Our proteomics laboratories identify proteins from a few microlitres of sample and want an instrument of their own make.
Please design a floor-standing quadrupole time-of-flight mass spectrometer with a nanospray source.

1. Volume is 150 a year. Aim for a build cost below €120,000, with little money tied up in tooling.
2. It must fit a bay 800 mm wide, 1,400 mm deep and 1,600 mm high, including anything that is pulled out in use.
3. Mass is at most 250 kg. It must roll across a laboratory floor, and must not tip on a 10° slope.
4. It runs from one 230 V socket through a C14 inlet and draws at most 1,000 W. Our own backing pump stands beside it and joins at a KF 25 flange. Nitrogen and argon arrive in 4 mm tube.
5. Resolving power must be at least 8,000. It must select one ion up to m/z 1,500, break it up and weigh the fragments.
6. It must take our emitters, which are 0.36 mm across and 50 to 70 mm long, and 10-32 coned fittings. Samples come from a 250 µl syringe or a column, in water, methanol or acetonitrile.
7. The operator must be able to move the emitter's tip at least 6 mm in each of three directions, in steps of 0.05 mm, while seeing it enlarged.
8. The sprayer must come off by hand, without tools. Its high voltage must be off before it has been drawn back 3 mm.
9. The parts that the spray dirties must come out for cleaning without letting air into the vacuum system.
10. A reference liquid must be measured in turn with the sample, without anyone touching the source.

The designer's answer:

## What the bay and the floor allow

The instrument may be 1.6 m high, 1.4 m deep and 250 kg. Resolving power wants a long flight and the bay wants a short one, so the flight path decides the layout. The other loads are air pressure of 0.1 N/mm² on the vacuum walls, the weight of the vacuum system on the frame, and hands on the stage.

| Choice | Taken | Rejected, and why |
|---|---|---|
| Flight path | Upright tube below the ion axis, one mirror | A straight 1.7 m tube is taller than the bay. Lying behind a 0.52 m analyser, it is deeper than the bay. |
| Mirrors | One | A second adds four passages through 77% open mesh, and 0.77⁴ leaves 35% of the ions. |
| Vacuum bodies | Aluminium | The five largest pieces hold about 15.6 litres of metal: 42 kg in aluminium, 125 kg in stainless steel. That would lift an estimated 200 kg to about 283 kg. |
| Covers | Cast polyurethane | Injection moulding needs eight large hard tools for 150 sets a year, against the wish for little tooling. |

## Folding 1.7 m into the cabinet

The ion axis lies 1,146 mm above the floor. Ions fall 579 mm from the pusher to the mirror, turn about 288 mm inside it and rise 573 mm to the detector, 90 mm behind the pusher. That makes 1.73 m. The mirror has twelve plates at 29 mm pitch on alumina spacers, fed by a resistor chain.

At about 4 kV an ion of m/z 1,000 flies for roughly 80 µs. A resolving power of 8,000 therefore allows a peak 80 µs / 16,000 = 5 ns wide. At the 2 × 10⁻⁶ mbar aimed for, air's mean free path is 6.7 × 10⁻⁵ / (2 × 10⁻⁶) = 33.5 m. A peptide ion of some 3 nm² has only about 7 m, so nearly a quarter would collide in flight. The pressures have to be worked out from pumps and apertures.

Two 30 × 30 × 2 bearers carry the vacuum system, some 90 kg. If one took it all, the bending moment would be about 82 N m. At the bolt holes, where the section modulus is about 1,100 mm³, the stress is 75 MPa against 235 MPa yield.

## Selecting and breaking ions

The quadrupole has 12 mm rods round a field radius of 5.25 mm, a ratio of 1.14 between the radii. With 830 kHz and 2.75 kV peak on each rod pair, m/z = 4V / (0.706 r²Ω²) gives about 2,000.

The ion guide and the collision cell are the same stack: 56 plates 0.5 mm thick, at 2 mm pitch, soldered between two boards. One stamping tool then serves 112 plates an instrument.

Milled chambers keep the pressures apart, with small apertures between them and three 250 l/s turbopumps. The lid cords are 3 mm in grooves 2.4 mm deep, a squeeze of 20%.

## An inlet that is cleaned under vacuum

The sample sprays across the inlet, so that droplets fly past while ions are drawn in sideways. The sample cone nests in a gas cone, and a forked plate with two screws holds both. Behind them a cross-drilled PEEK stem shuts the passage in a quarter turn. Air pressure pushes a floating PTFE seat onto the shut stem. The cones then leave through the front window.

The reference needle sprays from above. Both tips stand 10 mm from the inlet's axis, and a stepper motor turns a slotted stainless cup towards one or the other.

## A needle close to a cone

The emitter's axis passes 7 mm from the gas cone's tip, so the stage must withdraw straight. Two 8 mm rails guide a carriage over 50 mm. The tip works 40 mm behind the front plate's face, so it ends 10 mm in front of it.

With the stage back, a careless 50 N on the foremost micrometer bears unevenly on the rails, 34 mm apart: the nearer takes up to 43 N, 171 mm from its root. Drilled there for an M5 screw, it sees about 180 MPa, against the 240 MPa or so at which such stainless bar yields. Twice that push would bend it, so thicker rails have to be worked out before release.

Three bought slides move 8 mm each at 0.5 mm a turn, so 0.05 mm is 36° of the knob. A camera looks at the tip along a slanted axis. A microswitch follows the carriage and drops out within its 1.5 mm of plunger travel. The live sprayer sits on an acetal platform with PEEK screws.

## Materials and processes

| Pieces | Material | Process, and what it asks |
|---|---|---|
| Frame | Steel S235 tube | Saw, weld, paint; loose holes take up weld error |
| Decks, bulkheads | Steel DC01 | Laser; holes clear of the frame |
| Covers | Cast polyurethane, 4 mm | Pour, paint; bosses along the pull |
| Vacuum housings | Aluminium 6061-T6 | Mill; round corners, open seal faces |
| Source housing, stage brackets | Aluminium 6061-T6, nickel-plated | Mill; few set-ups |
| Ion block, sprayer | Stainless 316 | Mill, cross-drill; short bores |
| Cones | Stainless 316 | Turn; seats in one chucking |
| Guide plates | Stainless 316, gold-plated | Stamp, tumble; webs wider than the sheet |
| Rod mounts | Machinable ceramic | Machine, grind seats; load in compression |
| Ion block's support, valve stem, guide supports | PEEK | Turn, mill |

Pumps, gauge, detector, slides, micrometers, lens, camera, motor, supplies, solenoid valves and castors are bought. At 150 a year none repays its own development.

## Order of assembly

1. Weld the frame; fit castors, power supply and digitiser.
2. Build the mirror on its end cap, put it into the flight tube, and lower the flight section into the frame.
3. Load guide, quadrupole and cell into the analyser, slide it in from the front and bolt the joint from inside; close the lids.
4. Add pumps, electronics and front covers.
5. Fit ion block, source, cones, front plate, stage and sprayer.
6. Lay cables and hoses, close the panels, pump down and leak test.

## Check against the brief

| Need | Verdict |
|---|---|
| 1. Cost, tooling | Not costed: quotes must be added up against €120,000. Cast covers, shared guide stacks and bought slides serve it. |
| 2. Size | Met: 697 mm wide over screw heads, 1,406 mm high, 1,241 mm deep from the drawn-back stage to the gas regulator. Hoses have 159 mm left. |
| 3. Mass | About 200 kg estimated; to be weighed. |
| 3. Rolling, slope | Rolling met: four castors for 250 kg each. Slope to be tested: with wheels swivelled inwards the half track is 250 mm, and 250 / tan 10° = 1,418 mm, above the whole cabinet for a central load. The tower stands to one side, so the true centre of mass must be found at weighing. |
| 4. Power | Met: about 650 W of 24 V loads, 720 W at 90% efficiency. The monitor and second syringe drive come on top, but even at its full 800 W the supply would draw only 889 W of the 1,000 W allowed. |
| 4. Connections | Met: C14, KF 25 and 4 mm unions. |
| 5. Resolving power | Not shown: about 10,000 is hoped for, but beam height, the ions' turn-round and the detector's pulse have to be set against the 5 ns, then tested. |
| 5. Selection to m/z 1,500 | Met by calculation: the order asks for 5.5 kV peak to peak from each rod pair to earth, which gives about 2,000. The same voltage between the pairs would give only 1,000 and miss the need. |
| 5. Fragments | To be tested: cell and argon valve are drawn, but argon pressure and collision voltage are still to be worked out. |
| 6. Emitters, fittings | Met: at 50 mm, 1.75 mm remains between the union's fitting and the head screw. The drive's 68 mm stroke empties the 250 µl syringe; a column joins at the union. Wetted steel, glass, silica and PEEK stand all three solvents. |
| 7. Tip movement | Movement met: 8 mm on each axis. Seeing the tip enlarged is missed: the camera's picture needs a monitor. Its place inside the bay, its mount and its leads from the camera and the 24 V supply have to be worked out. |
| 8. Sprayer off by hand | Met: thumbscrews and a pull knob free the sprayer from its stage. A hexagon screw on its gas tube would take a spanner, so a knurled 10-32 screw, 10 mm across, holds that tube finger-tight. |
| 8. Voltage off | Switch travel is 1.5 mm; decay of the charge to be tested. |
| 9. Cleaning | The sample and gas cones come out in front of the shut valve, whose leak rate is to be tested. Missed for the extraction cone behind it, which can't come out without venting. Question to the buyer: may it wait for a planned venting? If not, a new inlet with a valve behind that cone has to be worked out. |
| 10. Reference | Switching met: a motor-driven quarter turn. The feed is missed: the reference liquid needs a second syringe drive, whose place, control lead and capillary have to be worked out. |

Weak spots that stay open:

- The sprayer is live and uncovered in use. Its supply is limited to 0.1 mA, where IEC 61010-1 allows 2 mA d.c. at touchable parts; stored charge and a failed limiter have yet to be worked out.
- Its shortest insulating surface path is about 10 mm at 4 kV, where IEC 60664-1 asks 20 mm of acetal at pollution degree 2. The platform must be thicker or ribbed, then tested in damp air.
- The source is open to the room, so the laboratory must extract solvent vapour. The buyer must say whether it can; if not, the source needs an exhaust hood.
- The four mesh passages already cost about 65% of the ions. If tests on a few microlitres fall short, the mesh must be more open.
- Changing an emitter inside the removed sprayer still needs a spanner, until a knurled head screw is designed.
- The ion block's heaters run at 120 °C, so it must cool before the cones are touched. A hot-surface sign on the front plate stands beside the window, and a thermistor reports the block's temperature to the control board. Software to show it isn't in the model yet.

The model still lacks the monitor, the second syringe drive, a valve behind the extraction cone, thicker rails, a better insulated platform, a knurled head screw and the software.

design.py (build123d, millimetres) builds the pieces and their assembly, and ends with product, the parts list, where each made piece names the folder of its shop programs. Part 1 of 4:

FILE: design.py
"""Quadrupole time-of-flight mass spectrometer with a nanospray source."""

from functools import cache
from math import cos, radians, sin, tan

from build123d import *


X, Y, Z = Vector(1, 0, 0), Vector(0, 1, 0), Vector(0, 0, 1)
CUT, COMMON = Mode.SUBTRACT, Mode.INTERSECT

ALUMINIUM, STAINLESS, FREE_CUTTING, SPRING_WIRE = "aluminium 6061-T6", "stainless steel 316", "stainless steel 303", "stainless steel 304"
STEEL, SHEET, GALVANISED = "mild steel S235", "steel DC01", "galvanised steel DX51D"
RESIN, PEEK, ACETAL, ALUMINA, GLASS_CERAMIC = "cast polyurethane", "PEEK", "acetal (POM)", "ceramic Al2O3", "ceramic machinable"


def circle(radius, count, start=0):
    return [(radius * cos(radians(start + 360 * k / count)), radius * sin(radians(start + 360 * k / count))) for k in range(count)]


def grid(xs, ys, zs):
    return [(x, y, z) for x in xs for y in ys for z in zs]


def at_y(points, y):
    return [(x, y, z) for x, z in points]


def at_z(points, z):
    return [(x, y, z) for x, y in points]


# Cabinet, in the product's frame; y = 0 at the front corners
SIDE, TOWER, HEIGHT, SKIRT = 345, 186, 1406, 55
FRONT, REAR = 88, 930  # faces of the bulkheads and of the rear posts
COLUMN, GAP, BAY, BAY_Y = -237, 2, 66, 78
WALL, SKIN, PLATE = 4, 1.5, 2  # mouldings, outer panels, welded sheet
DECK, SEAM, HEADER, CREASE = 877, 992, 1330, 1343
SHELF, SHELF_RISE, SHELF_SEAM = 964, 0.045, 146
LOWER_BOW = [(COLUMN + GAP, -38), (0, -92), (200, -71), (275, -36), (SIDE, 0)]
UPPER_BOW = [(COLUMN + GAP, 3), (-80, -25), (BAY, -27)]
SHELF_BOW = [(-SIDE - 5, 43), (0, -29), (SIDE + 5, 43)]
HEADER_BOW = [(COLUMN - 3, -2), (-20, -41), (TOWER - 12, -20), (TOWER, -8)]
COLUMN_BOW = [(-SIDE, 0), (-292, -29), (-246, -44), (COLUMN, -36)]
SETBACK, LEAN = 34, 18
GROOVES = (140, 527)
VENT_X, VENT_Z, VENT_PITCH, VENT_COUNT, VENT_HIGH = (-205, 188), 175, 14, 6, 6
PANEL_Z, LAMPS, BUTTON, PORT = 1375, (67, 92), 122, 152
PANEL_Y = 4  # face of the header's board
PANEL_SCREWS = grid((54, 140), [PANEL_Y + 1.6], (1363, 1387))
BADGE = Plane((-289, 6, 1299), x_dir=(cos(radians(22)), -sin(radians(22)), 0), z_dir=(-sin(radians(22)), -cos(radians(22)), 0))
LOWER_BOSSES = grid((-205, 295), [FRONT], (125, 500, 825))
COLUMN_BOSSES = grid([-295], [FRONT], (125, 500, 825))
UPPER_BOSSES = grid([-205], [FRONT], (1025, 1295))
HEADER_BOSSES = at_y([(-295, 1025), (-295, 1355), (-100, 1355), (25, 1355)], FRONT)
SHOULDER_BOSSES = grid((-226, 110, 305), [50], [DECK + PLATE])
KNEE_BOSSES = grid((-320, -265), [62], [DECK + PLATE])
SHELF_BOSSES = grid((205, 298), (360, 860), [DECK + PLATE])
BAY_SCREWS = grid([122], [BAY_Y], (1062, 1311))
BAY_NUTS = [(x, FRONT + PLATE, z) for x, _, z in BAY_SCREWS]
BAY_WINDOW = (87, 162, 1090, 1299)
SOCKETS = at_y([(114, 1278), (106, 1128), (146, 1148), (130, 1122)], FRONT - 3)  # reference, emitter, motor, interlock
BAY_GAS = (98, FRONT - 3, 1103)
SOCKET_PANEL_SCREWS = grid((84, 145), [FRONT - 3], (1084, 1305))
DOOR = [(130, 1035), (197, 1035), (197, 1182), (219, 1328), (150, 1328), (130, 1182)]
DOOR_RODS, DOOR_ROD_Y, DOOR_GUIDE, DOOR_TRAVEL, DOOR_RIB = (1165, 1185), 52, (158.5, 193.5), 25, 3.5
DOOR_MIDDLE = Vector(sum(DOOR_GUIDE) / 2, DOOR_ROD_Y, sum(DOOR_RODS) / 2)
WELL = (214, 295, 318)
SYRINGE = (250, 957)
SYRINGE_SCREWS = [(SYRINGE[0] + r, y, SYRINGE[1]) for r, y in ((4, 177), (1.15, 255))]
DRIVE_SCREWS = grid((230, 280), (175, 290), [DECK])

# Frame of 30 x 30 x 2 tube
TUBE, TUBE_WALL, TUBE_R = 30, 2, 3
LEFT_X, RIGHT_X, TOWER_X = SKIN + TUBE / 2 - SIDE, SIDE - SKIN - TUBE / 2, TOWER - SKIN - TUBE / 2
POST_Y = (FRONT + PLATE + TUBE / 2, REAR - TUBE / 2)
MID_Y, MID_X = sum(POST_Y) / 2, (LEFT_X + TOWER_X) / 2
FOOT, FLOOR, BED, ROOF = 75, 105, 1082, 1402
RAIL_Z = [z - TUBE / 2 for z in (FLOOR, DECK, BED, ROOF)]
RAIL_HOLES, POST_HOLES = (-300, 0, 300), (300, 825, 1355)
SERVICE_TOP = 270
SIDE_FOLD = [(-20, SKIRT), (0, SKIRT), (0, DECK)]
HOOD_FOLD = [(TOWER, 950), (TOWER, HEIGHT), (-SIDE, HEIGHT), (-SIDE, DECK + PLATE)]
CASTORS = grid((-295, 295), (140, 880), [FOOT - 8])

# Source and vacuum system, from the ion axis at the analyser's front face
AXIS = Vector(-32, 10, 1146)
SOURCE = Location(AXIS)
SOURCE_DEPTH, FACE, SPRAY_X, CONE_Y, TIP_Y = 80, -92, 42, -42, -52
SOURCE_OUTLINE = [(115, -64), (115, 39), (75, 79), (-67.5, 79, 35), (-67.5, -64, 3)]
PLATE_OUTLINE = [(-4.5, -64, 8), (-4.5, -94, 3), (88, -94, 3), (88, -70, 6), (115, -70, 3), *SOURCE_OUTLINE[1:]]
WINDOW = [(-55, -37, 22), (81, -37, 35), (81, 59, 45), (-55, 59, 45)]
CAVITY = [(-54, -44, 36), (82, -44, 36), (82, 58, 36), (-54, 58, 36)]
PLATE_KNOBS, PLATE_SCREWS = [(-60.5, 23), (95, -37.5)], [(12, 65.5), (-40, -44)]
PLATE_PINS, SPARE_HOLES = [(12, 73), (60, -56)], [(-43, -56), (-20, -56)]
SOURCE_BOLTS, SOURCE_PINS = [(-56, -52), (84, -52), (-52, 50)], [(-58.5, -26), (85, 44)]
BOX_X, BOX_Y, BOX_Z = (18, 74), (-71, -25), (79, 124)
BOX_SCREWS = [(23.5, -30.5), (68.5, -65.5)]
CONTACT_LONG, CONTACT_Z, CONTACT_BORE = 8, 101, 6
UNION_D, UNION_HALF, REFERENCE_Z, REFERENCE_TIP = 8, 11.25, 96, 10
CONTACT_X = SPRAY_X - UNION_D / 2 - CONTACT_LONG  # the pin clamps the reference union in its holder
MOTOR = Plane((115, CONE_Y, 0), x_dir=Y, z_dir=X).location
CAN_D, CAN_WALL, CAN_LONG, FLANGE_THICK = 74, 3, 136, 7
SPIGOT_R = CAN_D / 2 - CAN_WALL - 0.15
FLANGE_SCREWS, MOTOR_SCREWS = circle(31 * 2**0.5, 4, 45), circle(15.5 * 2**0.5, 4, 45)  # NEMA 17, holes at 31
CAP_GROMMET, CAP_JACK = (3, -22), (-14, -14)
LENS_X, HEAD, BRACKET_WIDE, SIGHT_ANGLE = 10.5, (104, 127), 56, 43
SIGHT, ACROSS = X.rotate(Axis.Y, -SIGHT_ANGLE), X.rotate(Axis.Y, 90 - SIGHT_ANGLE)
SIGHT_RANGE = (sum(SOURCE_OUTLINE[1]) - SPRAY_X) / (SIGHT.X + SIGHT.Z)  # along the lens's axis, from the emitter's tip to the housing's bevel
SLANT = Plane(Vector(SPRAY_X, TIP_Y) + SIGHT * SIGHT_RANGE - ACROSS * LENS_X, x_dir=ACROSS, z_dir=SIGHT).location
BRACKET_SCREWS = grid([-1], (-23.5, 23.5), [11])

# Stage and sprayer
CARRIAGE_X, CARRIAGE_Y, CARRIAGE_Z = (3.5, 85.5), (-164, FACE), (-93, -77)
RAILS, RAIL_D, RETRACT = [(23.5, -85), (57.5, -85)], 8, 50
STOP_Y, STOP_LIFT, RETAINER, INTERLOCK, CLIP = -145, 3.5, (77, -85), (40.5, -85), (36, -85)
SLIDE, SLIDE_HIGH, SLIDE_HOLES, SLIDE_TRAVEL, SPINDLE_Z = 55, 14, 15, 4, 9
STAGE_X, STAGE_Y, LIFT_X, LIFT_Z = 32, -135, 4, -7
SLIDES = [Pos(STAGE_X, STAGE_Y, CARRIAGE_Z[1]), Pos(STAGE_X, STAGE_Y, CARRIAGE_Z[1] + SLIDE_HIGH) * Rot(Z=-90),
          Plane((LIFT_X, STAGE_Y, LIFT_Z), x_dir=Z, z_dir=X).location]
STOP_SPRING = {"wire": 0.5, "outer": 6, "active_coils": 6, "free_length": 16, "fitted_length": 11}
SLIDE_SPRING = {"wire": 0.8, "outer": 6, "active_coils": 16, "free_length": 43, "fitted_length": 32}
ANGLE_Z = CARRIAGE_Z[1] + 2 * SLIDE_HIGH
PLATFORM_X, PLATFORM_Y, PLATFORM_Z = (24, 58), (-162, -80), (-26, -16)
PLATFORM_SCREWS = [(53, -150), (30.5, -104)]
PLATFORM_CAP, SLIDE_LOCK = (51, -20), (-9, 15)  # the lock screw stands backed off; three quarters of a turn bring it onto the upright table
TAB_Y, CONTACT, THUMB_Y, UNION_Y, NOZZLE_Y = -141, (32, -21), -107, -122, (-74, -59)
TAB_X, TAB_DEEP, CONTACT_Y = (29, 50), 8, TAB_Y - 5
GAS_PORT = (13, NOZZLE_Y[0] + 9.5, 0)
DOVETAIL_HALF, DOVETAIL_Z, DOVETAIL_END, DOVETAIL_ANGLE, DOVETAIL_PLAY = 7, (-12.5, -7), -92, 60, 0.05  # the union slides 22 on it, for emitters of 50 to 70
PORT_D, PORT_PITCH = 4.83, 0.794  # 10-32 coned ports for 1/16 inch tube

# Ion block
BLOCK_Y, BLOCK_FLAT, BLOCK_R, COVER_THICK, STEM_X = (-60, -18), 23, 40, 4, 13
CONE_FLANGE, CONE_GAS_Z, STEM_D, STEM_SEALS, SEAT_D = 1.5, 4, 6.96, (-9, -5), 6.5
BLOCK_SCREWS, COVER_SCREWS = [(0, 25.5), (0, -25.5)], [(-32, 15), (-32, -15), (15, 31), (15, -31)]
SUPPORT_SCREWS, ROUGHING = [(20, 29), (20, -29), (-26, 23)], (-34.5, 0)
EXTRACTOR = Plane((0, -12, 0), x_dir=Y, z_dir=(cos(radians(120)), 0, sin(radians(120)))).location  # contact to the extraction cone
HEATERS, HEATER_END, HEATER_LONG = [(-52, 7), (-52, -7)], -15, 25
HEATER_SCREWS = [(HEATER_END - HEATER_LONG / 2, z) for _, z in HEATERS]
RETAINER_SCREWS = [(BLOCK_FLAT, CONE_Y - 6 * k, 12 * k) for k in (-1, 1)]  # a key passes in front of the reference needle
BLOCK_TAG = (-BLOCK_R, -29, 0)  # ring tag of the cone voltage
LEVER_STOPS = [(STEM_X - 9, 4), (STEM_X + 4, -9)]

# Analyser and flight tube
HOUSING_X, HOUSING_Z, HOUSING_LONG, CHAMBER_X, CHAMBER_FLOOR = (-86, 92), (-64, 62), 521, (-66, 72), -36
LID_SCREWS = [(x, y) for x in (-80, 86) for y in (40, 187, 334, 481)]
LID_SEAL = (-71, 77, 15, 508, 17)
TURBO_Y, TURBO_BOLTS = (83, 285), circle(72.5, 8, 22.5)  # DN100 ISO-F
BEARER_Y, BEARER_BOLTS = (184, 815), (-50, 50)
PLATE_COUNT, PLATE_PITCH, TAB_Z, GUIDE_LONG, GUIDE_D = 56, 2, 3, 141, 44
GUIDE_THICK, GUIDE_BORE, SUPPORT_LONG = 0.5, 5, 14
HALF_PLATE = [(9.9, TAB_Z - 0.7), (12.2, TAB_Z - 0.7), (12.2, TAB_Z + 0.7), (9.9, TAB_Z + 0.7), (9.9, 9, 0.5), (-9.9, 9, 0.5)]
GUIDE_PLATE = HALF_PLATE + [(-x, -y, *radius) for x, y, *radius in HALF_PLATE]
PLATE_Y = [GUIDE_LONG / 2 + (k - (PLATE_COUNT - 1) / 2) * PLATE_PITCH for k in range(PLATE_COUNT)]
GUIDE_Y, GUIDE_SCREW_Y, APERTURE_SCREWS = (0, HOUSING_LONG - GUIDE_LONG), (10, GUIDE_LONG - 10), [(0, 12.5), (0, -12.5)]
ROD_D, FIELD_R, ROD_Y, ROD_LONG, PREFILTER_Y, MOUNT_SPAN = 12, 5.25, 273, 200, 161, 134
RODS, MOUNT_R = circle(FIELD_R + ROD_D / 2, 4), 23
MOUNT_Y = (PREFILTER_Y, ROD_Y - MOUNT_SPAN / 2, ROD_Y + MOUNT_SPAN / 2)
MOUNT_SCREWS, MOUNT_PINS = (-31, 31), (-15, 15)
ROUGHING_PORT = (HOUSING_X[0], 11, 0)
FEEDTHROUGHS, ARGON = grid([HOUSING_X[0]], (110, 265, 455), [15]), (HOUSING_X[0], 415, 25)
RF_PORTS = grid([HOUSING_X[0]], (180, 230), (35, 0))  # one for each phase of prefilter and quadrupole
TOF_Y, TOF_HALF, TOF_REAR, TOF_LID = 665, 135, 830, 22
TOF_BOLTS = [(x, z) for x in (-36, 36) for z in (-20, 20)]
TOF_LID_SCREWS, TOF_SEAL = circle(120 * 2**0.5, 4, 45), (-116, 116, -116, 116, 46)
TOF_PORTS = grid([-TOF_HALF], [TOF_Y + 35 * k for k in range(-2, 3)], [40])  # lenses, puller, pusher, channel plates, anode
GAUGE, VENT = (TOF_HALF, TOF_Y, 20), (TOF_HALF, TOF_Y + 55, 20)
OPTICS_SCREWS, OPTICS_TOP, DRIFT = circle(93, 4, 45), CHAMBER_FLOOR + 4, 45
PUSHER_POSTS, DETECTOR_SCREWS = circle(26 * 2**0.5, 4, 45), circle(29, 3, 30)
SPACER, ELECTRODE = 12, 1
STEP = SPACER + ELECTRODE
FLIGHT_D, FLIGHT_WALL, FLIGHT_LONG, FLANGE_D, FLANGE_HIGH, FLIGHT_BOLTS = 220, 5, 882, 260, 15, circle(122, 8, 22.5)
MIRROR = SOURCE * Pos(0, TOF_Y, HOUSING_Z[0] - FLIGHT_LONG)
MIRROR_RODS, MIRROR_R, MIRROR_PORT = circle(85, 3, 0), 95, (-45, 0)
MIRROR_GAP, TAB_HOLE = 28, 2.2
FLIGHT_BORE, SPIGOT_D, SPIGOT_LONG, MESH = 170, FLIGHT_D - 2, 10, 0.06
MIRROR_Z = [MIRROR_GAP + k * (MIRROR_GAP + ELECTRODE) for k in range(12)]  # a quarter of the drift deep, which refocuses the ions
LINER_D, LINER_LONG = 150, 545  # the liner stands at earth, and the pusher is pulsed to 4 kV

# Electrics and services, in the product's frame
TRAY_X, TRAY_Y, TRAY_SCREWS = (-308, -172), (130, 860), (-285, -195)
TRAY_FOLD = [(TRAY_X[0], BED + 15), (TRAY_X[0], BED), (TRAY_X[1], BED), (TRAY_X[1], BED + 15)]
RF_SIZE, RF_PLACES = (100, 70), at_z([(-240, 255), (-240, 435)], BED + SKIN + 8)
RF_HOLES = [(x, y) for x in (-45, 45) for y in (-30, 30)]
CONTROL_SIZE, CONTROL = (180, 110), Plane((-20, FRONT + 10, 730), x_dir=-X, z_dir=Y).location
CONTROL_HOLES = [(x, y) for x in (-85, 0, 85) for y in (-50, 50)]
FAN, FAN_SCREWS = (0, FRONT + PLATE, 210), circle(52.5 * 2**0.5, 4, 45)
UNIT, UNIT_SCREWS = (110, 220, 55), [(x, y) for x in (-40, 40) for y in (-80, 80)]
QUAD, QUAD_AT, QUAD_SCREWS = (120, 100, 160), (-240, 345, BED + SKIN), [(x, y) for x in (-40, 40) for y in (-30, 30)]
DECK_GROMMET = (255, 345, DECK)
SUPPLY_AT, COMPUTER_AT, HV_AT = (220, 640, FLOOR + PLATE), (-180, 810, FLOOR + PLATE), (-240, 690, BED + SKIN)
INLET, EARTH, FORELINE, GAS_INLETS = (220, 200), (150, 200), (60, 200), [(-60, 230), (-100, 230)]
FORELINE_SCREWS, FORELINE_MAIN, FORELINE_PORTS = circle(26, 3, 90), (0, 10), [circle(15, 1, angle)[0] for angle in (200, 270, 340)]
BACKING_SOCKET, GAS_VALVES, GAS_VALVE_SCREWS = (-10, 140), (-230, FRONT + PLATE, 700), (-32, 32)
PILOT, LOOSE = 3.4, 6  # holes for 4.2 mm tapping screws; the loose one takes up what the welded frame strays


# Features

def box(x0, x1, y0, y1, radius=0):
    return [(x0, y0, radius), (x1, y0, radius), (x1, y1, radius), (x0, y1, radius)]


def outline(corners):
    """A sketch from corners (x, y) or (x, y, radius)."""
    with BuildSketch(mode=Mode.PRIVATE) as sketch:
        Polygon(*[corner[:2] for corner in corners], align=None)
        for x, y, radius in (corner for corner in corners if any(corner[2:])):
            fillet(sketch.vertices().sort_by_distance((x, y))[0], radius)
    return sketch.sketch


def pad(axis, corners, low, high, mode=Mode.ADD):
    """Extrudes corners, given on the other two axes, from low to high along an axis."""
    plane = {"x": Plane.YZ.offset(low), "y": Plane.XZ.offset(-high), "z": Plane.XY.offset(low)}[axis]
    extrude(plane * outline(corners), high - low, dir=plane.z_dir, mode=mode)


def block(xs, ys, zs, mode=Mode.ADD):
    pad("z", box(*xs, *ys), *zs, mode)


def spin(profile, mode=Mode.ADD):
    """Revolves corners (r, z) about z."""
    revolve(Plane.XZ * outline(profile), Axis.Z, mode=mode)


def boss(points, way, diameter, length, mode=Mode.ADD):
    with Locations(*[Plane(point, z_dir=way) for point in points]):
        Cylinder(diameter / 2, length, align=(Align.CENTER, Align.CENTER, Align.MIN), mode=mode)


def drill(points, way, diameter, depth):
    boss(points, way, diameter, depth, CUT)


def countersink(points, way, top, bottom):
    with Locations(*[Plane(point, z_dir=way) for point in points]):
        Cone(top / 2, bottom / 2, (top - bottom) / 2, align=(Align.CENTER, Align.CENTER, Align.MIN), mode=CUT)


def gland(points, way, bore, cord):
    """Face groove that squeezes an O-ring by a fifth; the ring sits on its inner wall."""
    with Locations(*[Plane(point, z_dir=way) for point in points]):
        add(make_sleeve(bore + 2.9 * cord, bore + 0.1 * cord, 0.8 * cord), mode=CUT)


def coned_port(point, way, pilot):
    """10-32 port: 5 of thread, a cone of 40 degrees for the ferrule, and a pilot for 1/16 inch tube."""
    drill([point], way, PORT_D, 5)
    with Locations(Plane(Vector(point) + way * 5, z_dir=way)):
        Cone(2.1, 0.825, 3.5, align=(Align.CENTER, Align.CENTER, Align.MIN), mode=CUT)
    drill([point], way, 1.65, 8.5 + pilot)


def cord_groove(x0, x1, y0, y1, radius, top):
    """The same for a 3 mm cord laid round a lid."""
    ring, inner = (outline(box(x0 - out, x1 + out, y0 - out, y1 + out, radius + out)) for out in (2.9, -1.3))
    extrude(Plane.XY.offset(top) * (ring - inner), 2.4, dir=-Z, mode=CUT)


def seats(points, way):
    """Places for parts whose -z points along way."""
    return [Plane(point, z_dir=-way).location for point in points]


def shifted(points, by):
    return [Vector(point) + by for point in points]


@cache
def make_sleeve(outer, inner, length):
    with BuildPart() as part:
        spin(box(inner / 2, outer / 2, 0, length))
    return part.part


def stepped(*steps):
    """The profile of a solid round piece from (diameter, from, to) steps."""
    return [(0, steps[0][1]), *[(d / 2, z) for d, *ends in steps for z in ends], (0, steps[-1][2])]


# Frame

def tube(length):
    with BuildSketch() as section:
        RectangleRounded(TUBE, TUBE, TUBE_R)
        offset(amount=-TUBE_WALL, mode=CUT)
    extrude(section.sketch, length)


def make_post(bottom, top):
    with BuildPart() as part:
        tube(top - bottom)
        drill([(0, TUBE / 2, z - bottom) for z in POST_HOLES if bottom < z < top], -Y, PILOT, 3)
    return part.part


def make_tall_post():
    return make_post(FOOT, ROOF)


def make_short_post():
    return make_post(FOOT, DECK)


def make_tower_post():
    return make_post(DECK + PLATE, ROOF)


def make_side_rail():
    length = POST_Y[1] - POST_Y[0] - TUBE
    with BuildPart() as part:
        tube(length)
        drill([(TUBE / 2, 0, length / 2 + z) for z in RAIL_HOLES], -X, PILOT, 3)
    return part.part


def make_cross_rail(right=RIGHT_X):
    with BuildPart() as part:
        tube(right - LEFT_X - TUBE)
    return part.part


def make_roof_rail():
    return make_cross_rail(TOWER_X)


def make_bearer():
    start = LEFT_X + TUBE / 2
    with BuildPart() as part:
        add(make_roof_rail())
        drill([(0, TUBE / 2, AXIS.X + x - start) for x in BEARER_BOLTS], -Y, 10, 3)
        drill([(0, -TUBE / 2, AXIS.X + x - start) for x in BEARER_BOLTS], Y, 16, 3)  # the bolts' heads pass the lower wall
        drill([(0, TUBE / 2, x - start) for x in TRAY_SCREWS], -Y, PILOT, 3)
    return part.part


def make_foot_plate():
    with BuildPart() as part:
        pad("z", box(-44, 44, -44, 44, 5), 0, 8)
        drill([(0, 0, 0)], Z, 12, 8)
    return part.part


def unit_screws(at, z, pattern=UNIT_SCREWS):
    return [(at[0] + x, at[1] + y, z) for x, y in pattern]


def make_floor():
    with BuildPart() as part:
        block((LEFT_X + 17, RIGHT_X - 17), (POST_Y[0] - 7, POST_Y[1] + 7), (FLOOR, FLOOR + PLATE))
        drill(unit_screws(SUPPLY_AT, FLOOR) + unit_screws(COMPUTER_AT, FLOOR), Z, 4.5, PLATE)
    return part.part


def make_deck():
    with BuildPart() as part:
        pad("z", [(-338, 30), (338, 30), (338, REAR - 4), (148, REAR - 4), (148, 116, 5), (-310, 116), (-310, 86), (-338, 86)], DECK, DECK + PLATE)
        drill([(x, y, DECK) for x, y, _ in SHOULDER_BOSSES + KNEE_BOSSES + SHELF_BOSSES], Z, LOOSE, PLATE)
        drill(DRIVE_SCREWS, Z, 5, PLATE)
        drill([DECK_GROMMET], Z, 24, PLATE)
    return part.part


def make_lower_bulkhead():
    with BuildPart() as part:
        block((-338, 338), (FRONT, FRONT + PLATE), (FOOT + 5, DECK - 5))
        drill(LOWER_BOSSES + COLUMN_BOSSES, Y, LOOSE, PLATE)
        drill([FAN], -Y, 116, PLATE)
        drill([(FAN[0] + x, FRONT, FAN[2] + z) for x, z in FAN_SCREWS], Y, PILOT, PLATE)
        drill([Vector(GAS_VALVES) + X * x for x in GAS_VALVE_SCREWS], -Y, PILOT, PLATE)
        drill([(CONTROL * Pos(x, y, -10)).position for x, y in CONTROL_HOLES], Y, 4.2, PLATE)
    return part.part


def make_upper_bulkhead():
    with BuildPart() as part:
        block((-338, TOWER - 6), (FRONT, FRONT + PLATE), (DECK + PLATE, ROOF - 5))
        for window in box(-150, 68, 888, 1232, 10), box(92, 158, 1092, 1296, 6), box(75, 125, 1340, 1368, 8):
            pad("y", window, FRONT, FRONT + PLATE, CUT)
        drill([BAY_GAS], Y, 22, 3 + PLATE)
        drill(UPPER_BOSSES + HEADER_BOSSES, Y, LOOSE, PLATE)
        drill(BAY_NUTS, -Y, 6.4, PLATE)
        drill(shifted(SOCKET_PANEL_SCREWS, 3 * Y), Y, 2.4, PLATE)
    return part.part


def make_service_panel():
    with BuildPart() as part:
        block((-338, 338), (REAR, REAR + 3), (FOOT + 5, SERVICE_TOP))
        pad("y", box(INLET[0] - 24, INLET[0] + 24, INLET[1] - 14, INLET[1] + 14), REAR, REAR + 3, CUT)
        pad("y", box(COMPUTER_AT[0] - 30, COMPUTER_AT[0] + 30, 120, 150, 4), REAR, REAR + 3, CUT)
        drill(at_y([FORELINE], REAR), Y, 42, 3)
        drill(at_y([(FORELINE[0] + x, FORELINE[1] + z) for x, z in FORELINE_SCREWS], REAR), Y, 4.5, 3)
        drill(at_y([EARTH], REAR), Y, 4, 3)
        drill(at_y([(INLET[0], INLET[1] + z) for z in (-20, 20)], REAR), Y, 3, 3)
        drill(at_y(GAS_INLETS, REAR), Y, 10, 3)
        drill(at_y([BACKING_SOCKET], REAR), Y, 12, 3)
    return part.part


def folded(path, low, high):
    """Sheet along a path of corners on its outside, bent to the left at a radius of one thickness."""
    turn = lambda a, b: (Vector(b) - Vector(a)).normalized().rotate(Axis.Z, 90) * SKIN
    sides = [turn(a, b) for a, b in zip(path, path[1:])]
    inside = [Vector(p) + a + b for p, a, b in zip(path, [Vector(), *sides], [*sides, Vector()])]
    bends = [0, *[1] * (len(path) - 2), 0]
    pad("y", [(*p, 2 * SKIN * k) for p, k in zip(path, bends)] + [(p.X, p.Y, SKIN * k) for p, k in zip(inside, bends)][::-1], low, high)


def make_side_panel():
    half = (REAR - FRONT - PLATE) / 2
    with BuildPart() as part:
        folded(SIDE_FOLD, -half, half)
        drill(grid([0], RAIL_HOLES, RAIL_Z[:2]), -X, LOOSE, SKIN)
    return part.part


def make_hood():
    with BuildPart() as part:
        folded(HOOD_FOLD, FRONT + PLATE, REAR)
        drill(grid([-SIDE], [MID_Y + y for y in RAIL_HOLES], RAIL_Z[2:]), X, LOOSE, TOWER + SIDE)
    return part.part


REAR_SCREWS = at_y([(x, z) for x in (LEFT_X, RIGHT_X) for z in POST_HOLES[:2]] + [(x, POST_HOLES[2]) for x in (LEFT_X, TOWER_X)], REAR + SKIN)


def make_rear_panel():
    with BuildPart() as part:
        pad("y", [(-SIDE, SERVICE_TOP + 2), (SIDE, SERVICE_TOP + 2), (SIDE, DECK), (TOWER, DECK), (TOWER, HEIGHT), (-SIDE, HEIGHT)], REAR, REAR + SKIN)
        drill(REAR_SCREWS, -Y, LOOSE, SKIN)
        with BuildSketch(Plane.XZ.offset(-REAR)):
            with Locations((MID_X, 1280)), GridLocations(130, 14, 3, 10):
                SlotOverall(115, 6)
        extrude(amount=-SKIN, mode=CUT)
    return part.part


def tray_screws(z):
    return grid(TRAY_SCREWS, [AXIS.Y + y for y in BEARER_Y], [z])


RF_SCREWS = [(x + u, y + v, z) for x, y, z in RF_PLACES for u, v in RF_HOLES]


def make_tray():
    with BuildPart() as part:
        folded(TRAY_FOLD, *TRAY_Y)
        drill(tray_screws(BED), Z, LOOSE, SKIN)
        drill(unit_screws(HV_AT, BED) + unit_screws(QUAD_AT, BED, QUAD_SCREWS), Z, 4.5, SKIN)
        drill([(x, y, BED) for x, y, _ in RF_SCREWS], Z, 4.2, SKIN)
    return part.part


def make_socket_panel():
    with BuildPart() as part:
        pad("y", box(78, 167, 1078, 1311, 4), FRONT - 3, FRONT)
        drill([(BAY_SCREWS[1][0], FRONT, BAY_SCREWS[1][2])], -Y, 18, 3)
        drill(SOCKETS, Y, 12, 3)
        drill([BAY_GAS], Y, 10, 3)
        drill(SOCKET_PANEL_SCREWS, Y, 3.4, 3)
    return part.part


# Covers: each body is drawn twice, outside and a wall further in

def plan(bow, inset, z, back=0, rear=()):
    """A cover's outline from above: arcs through the points of its bow, a last straight facet, then back to the frame."""
    points = [(x + inset * ((k == 0) - (k == len(bow) - 1)), y + inset + back) for k, (x, y) in enumerate(bow)]
    with BuildSketch(Plane.XY.offset(z), mode=Mode.PRIVATE) as sketch:
        with BuildLine():
            for k in range(0, len(points) - 2, 2):
                ThreePointArc(*points[k:k + 3])
            last = rear[-1] if rear else points[-1]
            Polyline(*points[(len(points) - 1) // 2 * 2:], *rear, (last[0], 500), (points[0][0], 500), points[0])
        make_face()
    return sketch.sketch


def rise(sketch, height, lean=0, mode=Mode.ADD):
    way = Vector(0, lean, height)
    extrude(sketch, way.length, dir=way, mode=mode)


def trim(y):
    block((-400, 400), (y, 1100), (0, 1500), CUT)


def hollow(body, bosses, way):
    """The shell of a body, with bosses for 4.2 mm tapping screws."""
    with BuildPart() as room:
        add(body(WALL))
        drill(shifted(bosses, -way), way, 14, 250)
    add(body(0))
    add(room.part, mode=CUT)
    drill(bosses, way, PILOT, 18)


def lower_cover(bow, bosses, edges):
    def body(inset):
        with BuildPart() as part:
            rise(plan(bow, inset, SKIRT + inset), DECK - SKIRT - 0.5)
            trim(FRONT + inset)
            for x, _, z in bosses if inset else ():
                block(sorted((x, min(edges, key=lambda edge: abs(edge - x)))), (-120, 120), (z - WALL / 2, z + WALL / 2), CUT)
            for z in () if inset else GROOVES:
                rise(plan(bow, -2, z) - plan(bow, 1, z), 1.5, mode=CUT)
        return part.part

    hollow(body, bosses, -Y)


def make_lower_front():
    with BuildPart() as part:
        lower_cover(LOWER_BOW, LOWER_BOSSES, (COLUMN, SIDE))
        for z in range(VENT_Z, VENT_Z + VENT_COUNT * VENT_PITCH, VENT_PITCH):
            block(VENT_X, (-100, -30), (z - VENT_HIGH / 2, z + VENT_HIGH / 2), CUT)
    return part.part


def make_lower_column():
    with BuildPart() as part:
        lower_cover(COLUMN_BOW, COLUMN_BOSSES, (-SIDE,))
    return part.part


def make_column_knee():
    def body(inset):
        with BuildPart() as part:
            rise(plan(COLUMN_BOW, inset, DECK + PLATE - inset), 946 - DECK - PLATE + inset / 2)
            rise(plan(COLUMN_BOW, inset, 946 - inset / 2), 22, SETBACK)
            rise(plan(COLUMN_BOW, inset, 968 - inset / 2, SETBACK), SEAM - 969.5 - inset / 2)
            trim(FRONT - 1 + inset)
        return part.part

    with BuildPart() as part:
        hollow(body, KNEE_BOSSES, Z)
    return part.part


def bay(inset):
    return [(BAY - inset, BAY_Y + inset), (TOWER - inset, BAY_Y + inset)]


def shelf(inset):
    """All that lies under the shelf's top, which rises gently to the rear."""
    top, edge = SHELF - 120 * SHELF_RISE - inset, SIDE - inset + 0.5
    rise(Plane.XZ.offset(120) * outline([(-400, 700), (edge, 700), (edge, top, 10 - inset), (-400, top)]), 1100 * SHELF_RISE, 1100)


def make_shoulder():
    def body(inset):
        with BuildPart() as scoop:
            pad("z", [(WELL[0] - inset, 200), (WELL[0] - inset, 2 - inset, 45 + inset), (WELL[1] - 5 + inset, 2 - inset, 14 + inset), (WELL[1] - 5 + inset, 200)], 900, 1000)
            pad("x", [(-20, 963 - inset), (SHELF_SEAM + 54, 932 - inset), (200, 890), (-20, 890)], 200, 310, CUT)
        with BuildPart() as part:
            shelf(inset)
            rise(plan(LOWER_BOW, inset, DECK + PLATE - inset), 130, mode=COMMON)
            rise(plan(SHELF_BOW, 0, 873 - inset, -210), 108, 252, COMMON)
            rise(plan(UPPER_BOW, inset, 900, rear=bay(inset)), SEAM - 901.5 + 2 * inset)
            add(scoop.part, mode=CUT)
            trim(SHELF_SEAM + inset)
            block((-400, TOWER + 1 - inset), (FRONT - 1 + inset, 400), (0, 1500), CUT)
        return part.part

    with BuildPart() as part:
        hollow(body, SHOULDER_BOSSES, Z)
    return part.part


def make_side_shelf():
    def body(inset):
        with BuildPart() as part:
            shelf(inset)
            block((TOWER + 1 + inset, SIDE - inset), (SHELF_SEAM + 1 - inset, REAR - inset), (DECK + PLATE - inset, 1100), COMMON)
        return part.part

    with BuildPart() as part:
        hollow(body, SHELF_BOSSES, Z)
        pad("z", box(*WELL[:2], 100, WELL[2], 6), 900, 1100, CUT)
    return part.part


def make_upper_front():
    def body(inset):
        with BuildPart() as recess:
            loft([Plane.XZ.offset(-y) * outline(box(x - inset, 150, z0 - inset, z1 + inset, 14 + inset))
                  for y, x, z0, z1 in ((-35, -193, 1072, 1315), (15, -153, 1096, 1308))])
            rise(plan(SHELF_BOW, 0, 1000, 15 + inset), 400, mode=CUT)
        with BuildPart() as part:
            rise(plan(UPPER_BOW, inset, SEAM + 1 - inset, rear=bay(inset)), HEADER - SEAM - 2)
            add(recess.part, mode=CUT)
            trim(FRONT + inset)
        return part.part

    with BuildPart() as part:
        hollow(body, UPPER_BOSSES, -Y)
        block((102, TOWER), (BAY_Y - 3, BAY_Y), (1025, HEADER - 1))
        for x, _, z in BAY_SCREWS:
            pad("y", box(x - 13, x + 45, z - 13, z + 13, 10), 60, BAY_Y, CUT)
        boss(BAY_SCREWS, Y, 16, FRONT - BAY_Y)
        drill(BAY_SCREWS, Y, 5.5, FRONT - BAY_Y)
        pad("y", box(*BAY_WINDOW, 12), 60, BAY_Y + WALL, CUT)
        pad("y", [(-103, 1079, 4), (90, 1079), (90, 1278), (40, 1228), (-103, 1228, 38)], -60, AXIS.Y + 2, CUT)
        drill(grid([DOOR_MIDDLE.X], [BAY_Y + WALL], DOOR_RODS), -Y, 4.5, 10)
    return part.part


def header_face(x):
    """How far forward the header's face is at the lamps, near enough."""
    return round(-31 + x**2 / 1450)


def make_header():
    def body(inset):
        with BuildPart() as part:
            rise(plan(COLUMN_BOW, inset, SEAM + 1 + inset, SETBACK), CREASE - SEAM - 1 - inset)
            rise(plan(COLUMN_BOW, inset, CREASE, SETBACK), HEIGHT - CREASE - inset, LEAN * (1 - inset / (HEIGHT - CREASE)))
            bow = [(HEADER_BOW[0][0] - 3 * inset, HEADER_BOW[0][1] + inset), *HEADER_BOW[1:]]
            rise(plan(bow, inset, CREASE), HEIGHT - CREASE - inset, LEAN * (1 - inset / (HEIGHT - CREASE)))
            rise(plan(bow, inset, CREASE), HEADER - CREASE + inset, 10 * (1 - inset / 13))
            trim(FRONT + inset)
            if inset:
                drill(shifted(PANEL_SCREWS, -1.6 * Y), -Y, 8, 60)
                drill(grid([*LAMPS, PORT], [-6], [PANEL_Z]), -Y, 17, 60)
                drill([(BUTTON, -12, PANEL_Z)], -Y, 36, 60)
        return part.part

    with BuildPart() as part:
        hollow(body, HEADER_BOSSES, -Y)
        drill(shifted(PANEL_SCREWS, -1.6 * Y), -Y, 2.3, 10)
        for x, mouth, hole in (*[(x, 13, 5) for x in LAMPS], (PORT, 13, 9), (BUTTON, 30, 23)):
            drill([(x, header_face(x), PANEL_Z)], -Y, mouth, 20)
            countersink([(x, header_face(x), PANEL_Z)], Y, mouth, hole)
            drill([(x, -40, PANEL_Z)], Y, min(hole, 18.6), 40)
        with BuildSketch(BADGE.offset(-1)):
            Ellipse(22, 10.5)
        extrude(amount=8, dir=-Y, mode=CUT)
    return part.part


def make_badge():
    with BuildPart() as part:
        with BuildSketch():
            with BuildLine():
                ThreePointArc((-18, 4.5), (0, 9.5), (18, 4.5))
                ThreePointArc((18, 4.5), (20.5, 0), (18, -4.5))
                ThreePointArc((18, -4.5), (0, -9.5), (-18, -4.5))
                ThreePointArc((-18, -4.5), (-20.5, 0), (-18, 4.5))
            make_face()
        extrude(amount=2)
    return part.part


def make_door():
    with BuildPart() as part:
        pad("y", DOOR, 10, DOOR_ROD_Y + 8)
        pad("z", [(120, 10), (230, 10), (230, 42), (120, 12)], 1000, 1400, CUT)
        with BuildPart(mode=CUT):
            pad("z", [(120, 17), (230, 47), (230, 70), (120, 70)], 1000, 1400)
            for x in DOOR_GUIDE[0] - DOOR_TRAVEL - DOOR_RIB, DOOR_GUIDE[1]:
                block((x, x + DOOR_RIB), (0, 80), (DOOR_RODS[0] - 8, DOOR_RODS[1] + 8), CUT)
        drill(grid([120], [DOOR_ROD_Y], DOOR_RODS), X, 6.2, 80)
    return part.part


def make_door_guide():
    half, back, rods = DOOR_GUIDE[1] - DOOR_MIDDLE.X, BAY_Y - 3 - DOOR_ROD_Y, [z - DOOR_MIDDLE.Z for z in DOOR_RODS]
    with BuildPart() as part:
        block((-half, half), (-10, back), (-20, 20))
        drill(grid([-half], [0], rods), X, 11.92, 2 * half)  # press fit for LM6LUU ball bushings
        drill(grid([0], [back], rods), -Y, 3.3, 12)
    return part.part


def turned(profile):
    with BuildPart() as part:
        spin(profile)
    return part.part


def make_cup_washer():
    return turned([(2.75, 0), (8, 0), (8, 4), (7, 5), (5, 5), (5, 1.5), (2.75, 1.5)])


def make_light_pipe():
    return turned([(0, -7), (3.5, -7), (3.5, 0), (2.45, 0), (2.45, 16), (1.5, 17), (0, 17)])


def make_port_plug():
    return turned(stepped((11, -2, 0), (8.9, 0, 7)))


def make_button():
    return turned([(0, 3), (2.05, 3), (2.05, 0), (10.5, 0), (10.5, 2), (9, 2), (9, 12), (8, 13), (0, 13)])


# Source

def make_source_housing():
    with BuildPart() as part:
        pad("y", SOURCE_OUTLINE, -SOURCE_DEPTH, 0)
        pad("y", CAVITY, -SOURCE_DEPTH, 0, CUT)
        block((-70, -45), (-10, 0), (-8, 8), CUT)  # way out for the cone gas and the heater and cone leads
        drill(at_y(SOURCE_BOLTS, 0), -Y, 6, SOURCE_DEPTH)
        drill(at_y(SOURCE_BOLTS, -SOURCE_DEPTH), Y, 9.5, 10)
        drill(at_y(SOURCE_PINS, 0), -Y, 6.1, 14)
        drill(at_y(PLATE_KNOBS, -SOURCE_DEPTH), Y, 4, 14)
        drill(at_y(PLATE_SCREWS, -SOURCE_DEPTH), Y, 3, 11)
        drill(at_y(PLATE_PINS, -SOURCE_DEPTH), Y, 3.1, 10)
        drill([(SPRAY_X, CONE_Y, BOX_Z[0])], -Z, 12, 24)
        drill(at_z(BOX_SCREWS, BOX_Z[0]), -Z, 3, 12)
        drill([MOTOR.position], -X, 14, 36)
        drill([(MOTOR * Pos(p)).position for p in FLANGE_SCREWS], -X, 4, 13)
        drill([(SLANT * Pos(LENS_X, 0, 1)).position], -SIGHT, 20, 47)
        drill([(SLANT * Pos(x, y, 1)).position for x, y, _ in BRACKET_SCREWS], -SIGHT, 4, 14)
    return part.part


def make_front_plate():
    with BuildPart() as part:
        pad("y", PLATE_OUTLINE, FACE, -SOURCE_DEPTH)
        pad("y", WINDOW, FACE, -SOURCE_DEPTH, CUT)
        chamfer(part.faces().sort_by(Axis.Y)[0].edges(), 1.5)
        drill(at_y(PLATE_KNOBS, FACE), Y, 4.5, 12)
        drill(at_y(PLATE_SCREWS, FACE), Y, 3.4, 12)
        countersink(at_y(PLATE_SCREWS, FACE), Y, 6.8, 3.4)
        drill(at_y(PLATE_PINS, FACE), Y, 3, 12)
        drill(at_y([*SPARE_HOLES, RETAINER], FACE), Y, 4, 12)
        countersink(at_y([RETAINER], FACE), Y, 5.5, 4)
        drill(at_y(RAILS, FACE), Y, RAIL_D, 6)
        drill(at_y(RAILS, FACE), Y, 5.5, 12)
        drill(at_y([INTERLOCK], FACE), Y, 6, 12)
    return part.part


KNOB = [(2, 0), (5, 0), (5, 4), (9, 4, 1), (9, 15, 4), (0, 15)]


def make_knob():
    return turned([(0, 11), (2, 11), *KNOB])


def make_reference_box():
    with BuildPart() as part:
        pad("z", box(*BOX_X, *BOX_Y, 1), *BOX_Z)
        pad("z", box(BOX_X[0] + 10, BOX_X[1] - 10, BOX_Y[0] + 6, BOX_Y[1] - 6, 7), BOX_Z[0], BOX_Z[1] - 6, CUT)
        drill(at_z(BOX_SCREWS, BOX_Z[1]), -Z, 3.4, 45)
        drill(at_z(BOX_SCREWS, BOX_Z[1]), -Z, 6, 13)
        drill([(SPRAY_X, CONE_Y, BOX_Z[1])], -Z, 2, 6)
        drill([(BOX_X[0], CONE_Y, CONTACT_Z)], X, CONTACT_BORE, 10)
    return part.part


def make_reference_holder():
    step, top = REFERENCE_Z - UNION_HALF - BOX_Z[0], BOX_Z[1] - BOX_Z[0] - 6
    with BuildPart() as part:  # the box holds it down
        spin([(2.25, -57), (4, -57), (4, -22), (5.95, -20), (5.95, 0), (10, 0), (10, top), (4.05, top), (4.05, step), (3.6, step), (3.6, -6), (2.25, -6)])
        drill([(-10, 0, CONTACT_Z - BOX_Z[0])], X, 3, 8)
    return part.part


def make_contact_pin():
    with BuildPart() as part:  # its 2 mm pin takes the shrouded socket of a spray lead, deep in an insulating bore
        spin([(0, -CONTACT_LONG), (1.1, -CONTACT_LONG), (1.5, 0.4 - CONTACT_LONG), (1.5, -1.5), (1.1, -1.5), (1.1, 0), (2.75, 0), (2.75, 1), (1, 1), (1, 7.6), (0.6, 8), (0, 8)])
        hexagon(4, 1, 3)
    return part.part


def can_screws(z):
    return [(Vector(way) * CAN_D / 2 + Z * z, -way) for way in (X, -Y)]


def make_motor_flange():
    with BuildPart() as part:
        pad("z", box(-38, 38, -38, 38, 4), 0, FLANGE_THICK)
        spin(box(29.5, SPIGOT_R, FLANGE_THICK, FLANGE_THICK + 10))
        drill([(0, 0, 0)], Z, 22.1, FLANGE_THICK)
        drill(at_z(FLANGE_SCREWS, 0), Z, 4.5, FLANGE_THICK)
        drill(at_z(MOTOR_SCREWS, 0), Z, 3.4, FLANGE_THICK)
        drill(at_z(MOTOR_SCREWS, 0), Z, 6, 3.5)
        for point, way in can_screws(FLANGE_THICK + 5):
            drill([point], way, 3, 9)
    return part.part


def make_motor_can():
    with BuildPart() as part:
        spin(box(CAN_D / 2 - CAN_WALL, CAN_D / 2, 0, CAN_LONG))
        for point, way in can_screws(5) + can_screws(CAN_LONG - 5):
            drill([point], way, 3.4, 4)
    return part.part


def make_can_cap():
    with BuildPart() as part:
        spin([(0, 2), (29.5, 2), (29.5, -10), (SPIGOT_R, -10), (SPIGOT_R, 0), (CAN_D / 2, 0), (CAN_D / 2, 6, 3), (0, 6)])
        drill(at_z([CAP_GROMMET], 2), Z, 9, 4)
        drill(at_z([CAP_JACK], 2), Z, 8, 4)
        for point, way in can_screws(-5):
            drill([point], way, 3, 9)
    return part.part


def make_baffle():
    with BuildPart() as part:  # from the sample cone toward the motor
        spin([(0, 11), (4.25, 11), (4.25, 1.5), (5, 1.5), (5, 13), (3, 13), (3, 52), (6, 52), (6, 70), (2.5, 70), (2.5, 58), (0, 58)])
        block((-6, -2.5), (-6, 6), (-1, 9), CUT)
        drill([(6, 0, 65)], -X, 3, 4)
    return part.part


def make_camera_bracket():
    half, middle = BRACKET_WIDE / 2, sum(HEAD) / 2
    sole = [(x, (x - LENS_X) * tan(radians(45 - SIGHT_ANGLE))) for x in (-25, 8)]
    with BuildPart() as part:
        pad("y", [*sole, (8, 11), (-11.5, 11, 6.5), (-11.5, HEAD[0], 6.5), (38, HEAD[0]), (38, HEAD[1]), (-22, HEAD[1]), (-22, 14, 6.5), (-25, 11)], -half, half)
        drill([(LENS_X, 0, 18)], -Z, 43, 20)
        drill([(LENS_X, 0, 0)], Z, 32.2, HEAD[1])
        drill(BRACKET_SCREWS, -Z, 4.5, 12)
        drill([(LENS_X, -half, middle)], Y, 5, 13)
        drill([(38, 0, middle)], -X, 5, 13)
    return part.part


def thumbscrew(thread, length, head, high):
    relief = 0.38 * thread
    return turned([(0, -length), (relief, -length), (thread / 2, thread / 2 - relief - length), (thread / 2, -1.5), (relief, -1.5), (relief, 0),
                   (head / 2 - 0.5, 0), (head / 2, 0.5), (head / 2, high - 0.5), (head / 2 - 0.5, high), (0, high)])


def make_camera_screw():
    return thumbscrew(5, 14, 20, 8)


# Stage

def make_rail():
    length = CARRIAGE_Y[1] - CARRIAGE_Y[0] + RETRACT + 6
    with BuildPart() as part:
        spin(stepped((RAIL_D - 0.05, 0, length)))
        drill([(0, 0, 0)], Z, 5, 13)
        drill([(0, 0, length)], -Z, 5, 13)
        drill(grid([-RAIL_D / 2], [0], [6 + FACE - STOP_Y + k * RETRACT for k in (0, 1)]), X, 3.5, RAIL_D)
    return part.part


def make_carriage():
    with BuildPart() as part:
        block(CARRIAGE_X, CARRIAGE_Y, CARRIAGE_Z)
        drill(at_y(RAILS, FACE), -Y, RAIL_D, FACE - CARRIAGE_Y[0])
        drill(at_y([RETAINER], FACE), -Y, 4.3, 20)  # leads the retaining screw into its thread
        drill(at_y([RETAINER], FACE - 20), -Y, 6.5, FACE - CARRIAGE_Y[0])
        drill(at_y([CLIP], CARRIAGE_Y[0]), Y, 3, 9)
        drill([(CARRIAGE_X[0], STOP_Y, RAILS[0][1])], X, 10, 13)
        drill([(CARRIAGE_X[0], STOP_Y, RAILS[0][1])], X, 3.1, 18)
        drill([(STAGE_X, STAGE_Y + y, CARRIAGE_Z[1]) for y in (-SLIDE_HOLES, SLIDE_HOLES)], -Z, 3, 9)
    return part.part


def make_stop_body():
    return turned([(3.3, -9), (4.4, -9), (5, -8.4), (5, -2), (4.3, -2), (4.3, 0), (6.5, 0), (6.5, 4.5), (1.55, 4.5), (1.55, 3), (3.3, 3)])


def make_stop_pin():
    return turned([(0, -18.5), (1, -18.5), (1.5, -18), (1.5, -10), (3.2, -10), (3.2, -8), (2.2, -8), (2.2, 3 - STOP_LIFT), (1.5, 3 - STOP_LIFT), (1.5, 9.6), (1.1, 10), (0, 10)])


def make_stop_knob():
    return turned([(0, 7.5), (1.5, 7.5), (1.5, 0), (4, 0), (4, 5), (6.5, 5), (6.5, 11, 1.5), (0, 11)])


def make_stop_spring(spring=STOP_SPRING):
    return make_sleeve(spring["outer"], spring["outer"] - 2 * spring["wire"], spring["fitted_length"])


def make_slide_spring():
    return make_stop_spring(SLIDE_SPRING)


def make_stage_angle():
    left, right = LIFT_X - 9, STAGE_X + SLIDE / 2
    with BuildPart() as part:
        pad("y", [(left, ANGLE_Z), (right, ANGLE_Z), (right, ANGLE_Z + 6), (LIFT_X, ANGLE_Z + 6), (LIFT_X, 12), (left, 12)], STAGE_Y - SLIDE / 2, STAGE_Y + SLIDE / 2)
        pad("z", [(12, THUMB_Y + 5), (12, THUMB_Y - 8.5, 8.25), (right + 5, THUMB_Y - 8.5), (right + 5, THUMB_Y + 5)], ANGLE_Z, ANGLE_Z + 6, CUT)  # room for fingers at the sprayer screw
        holes = [(STAGE_X, STAGE_Y + y, ANGLE_Z + 6) for y in (-SLIDE_HOLES, SLIDE_HOLES)]
        drill(holes, -Z, 3.4, 6)
        drill(holes, -Z, 6, 3)
        drill([(LIFT_X, y, LIFT_Z) for _, y, _ in holes], -X, 3, 9)
        drill([(SLIDES[2] * Pos(SLIDE_LOCK)).position], -X, 4, 9)
    return part.part

def make_platform_bracket():
    back, under = LIFT_X + SLIDE_HIGH, PLATFORM_Z[0] - 5
    with BuildPart() as part:
        pad("y", [(back, under), (63, under), (63, PLATFORM_Z[0]), (PLATFORM_X[0], PLATFORM_Z[0]), (PLATFORM_X[0], 19), (back, 19)], PLATFORM_Y[0], FACE - 6)
        holes = [(PLATFORM_X[0], STAGE_Y, LIFT_Z + z) for z in (-SLIDE_HOLES, SLIDE_HOLES)]
        drill(holes, -X, 3.4, 6)
        drill(holes, -X, 6, 3)
        drill(at_z(PLATFORM_SCREWS, under), Z, 3, 5)
        drill([(SPRAY_X, THUMB_Y, under)], Z, 4.5, 5)
    return part.part


def make_platform():
    with BuildPart() as part:
        block(PLATFORM_X, PLATFORM_Y, PLATFORM_Z)
        block((PLATFORM_X[0], TAB_X[0] - 2), PLATFORM_Y, (PLATFORM_Z[1], -5))  # a wall between the live sprayer and the bracket
        pad("z", box(TAB_X[0] - 2, TAB_X[1] + 2, TAB_Y - 3.05, TAB_Y + 3.05, 2.2), PLATFORM_Z[1] - TAB_DEEP, PLATFORM_Z[1], CUT)
        drill(at_y([CONTACT], CONTACT_Y), -Y, CONTACT_BORE, CONTACT_Y - PLATFORM_Y[0])
        drill(at_y([CONTACT], CONTACT_Y), Y, 3.2, TAB_Y - CONTACT_Y)
        drill(at_y([PLATFORM_CAP], PLATFORM_Y[0]), Y, 4, 11)
        drill(at_z(PLATFORM_SCREWS, PLATFORM_Z[1]), -Z, 3.4, 10)
        drill(at_z(PLATFORM_SCREWS, PLATFORM_Z[1]), -Z, 6, 5)
        drill([(SPRAY_X, THUMB_Y, PLATFORM_Z[0])], Z, 4.5, 10)
    return part.part


def make_locating_tab():
    with BuildPart() as part:
        block(TAB_X, (TAB_Y - 3, TAB_Y + 3), (PLATFORM_Z[1] - TAB_DEEP, PLATFORM_Z[1] + 2))
        drill(at_y([CONTACT], TAB_Y - 3), Y, 3, 6)
    return part.part


def flank(z):
    """Half the width of the sprayer's dovetail at a height."""
    return DOVETAIL_HALF - (DOVETAIL_Z[1] - z) / tan(radians(DOVETAIL_ANGLE))


def dovetail(play=0):
    return [(side * (flank(z) + play), z) for side in (1, -1) for z in DOVETAIL_Z[::side]]


def make_sprayer_base():
    under, (rear, nose), side = PLATFORM_Z[1], NOZZLE_Y, GAS_PORT[0]
    with BuildPart() as part:
        pad("z", [(-8, TAB_Y - 8), (8, TAB_Y - 8), (8, rear - 5, 9), (side, rear), (side, nose - 2), (side - 2, nose), (-4, nose), (-8, nose - 4)], under, 6)
        block((-8, side), (TAB_Y - 8, rear), (DOVETAIL_Z[0], 6), CUT)
        pad("y", dovetail(), TAB_Y - 8, DOVETAIL_END)
        block((-8, 8), (TAB_Y - 3.1, TAB_Y + 3.1), (under, under + 2), CUT)
        block((-8, 8), (TAB_Y - 8, THUMB_Y + 7), (under, under + 0.3), CUT)  # relieved, so that it bears on the live tab
        drill([(0, THUMB_Y, under)], Z, 4, DOVETAIL_Z[1] - under)
        coned_port((0, rear, 0), Y, 7)
        coned_port(GAS_PORT, -X, 2.5)
        drill([GAS_PORT], -X, 1, side)
    return part.part


HOLDER_SCREW = (flank(-8) + 4, 0, -9.5)  # its tip locks on the dovetail's flank


def make_union_holder():
    with BuildPart() as part:
        block((-9.5, 9.5), (-8, 8), (DOVETAIL_Z[0] + 0.2, 8))
        pad("y", dovetail(DOVETAIL_PLAY), -8, 8, CUT)
        drill([(0, -8, 0)], Y, UNION_D + 0.1, 16)
        drill([(0, 0, 8)], -Z, 4, 5)
        drill([HOLDER_SCREW], -X, 3, 7)
    return part.part


def make_union_screw():
    return thumbscrew(4, 6, 9, 7)


# Ion block

def d_shape(low, high):
    boss([(0, low, 0)], Y, 2 * BLOCK_R, high - low)
    block((BLOCK_FLAT, 50), (low, high), (-50, 50), CUT)


def make_ion_block():
    front, rear = BLOCK_Y
    with BuildPart() as part:
        d_shape(front, rear)
        drill(at_y(BLOCK_SCREWS, front), Y, 5.5, rear - front)
        drill(at_y(BLOCK_SCREWS, front), Y, 9.5, 2)
        drill(at_y(COVER_SCREWS, front), Y, 3, 9)
        drill([(0, rear, 0)], -Y, 33, 5)
        drill([(0, rear, 0)], -Y, 14, 29)
        drill([(STEM_X, front, 0)], Y, 7, 27)
        for d, depth in (16.1, 2 * CONE_FLANGE), (10.2, 2 * CONE_FLANGE + 0.8), (SEAT_D, BLOCK_FLAT - STEM_X), (3.2, 18):
            drill([(BLOCK_FLAT, CONE_Y, 0)], -X, d, depth)
        drill(RETAINER_SCREWS, -X, 3, 8)
        drill([(-BLOCK_R, y, z) for y, z in HEATERS], X, 6, BLOCK_R + HEATER_END)
        drill(at_y(HEATER_SCREWS, front), Y, 3, 8)
        drill([BLOCK_TAG], X, 3, 8)
    return part.part


def make_block_cover():
    face = BLOCK_Y[0] - COVER_THICK
    with BuildPart() as part:
        d_shape(face, BLOCK_Y[0])
        drill(at_y(BLOCK_SCREWS, face), Y, 12, COVER_THICK)
        drill(at_y(COVER_SCREWS, face), Y, 3.4, COVER_THICK)
        drill([(STEM_X, face, 0)], Y, 5.2, COVER_THICK)
        drill(at_y(LEVER_STOPS, face), Y, 3, COVER_THICK)
    return part.part
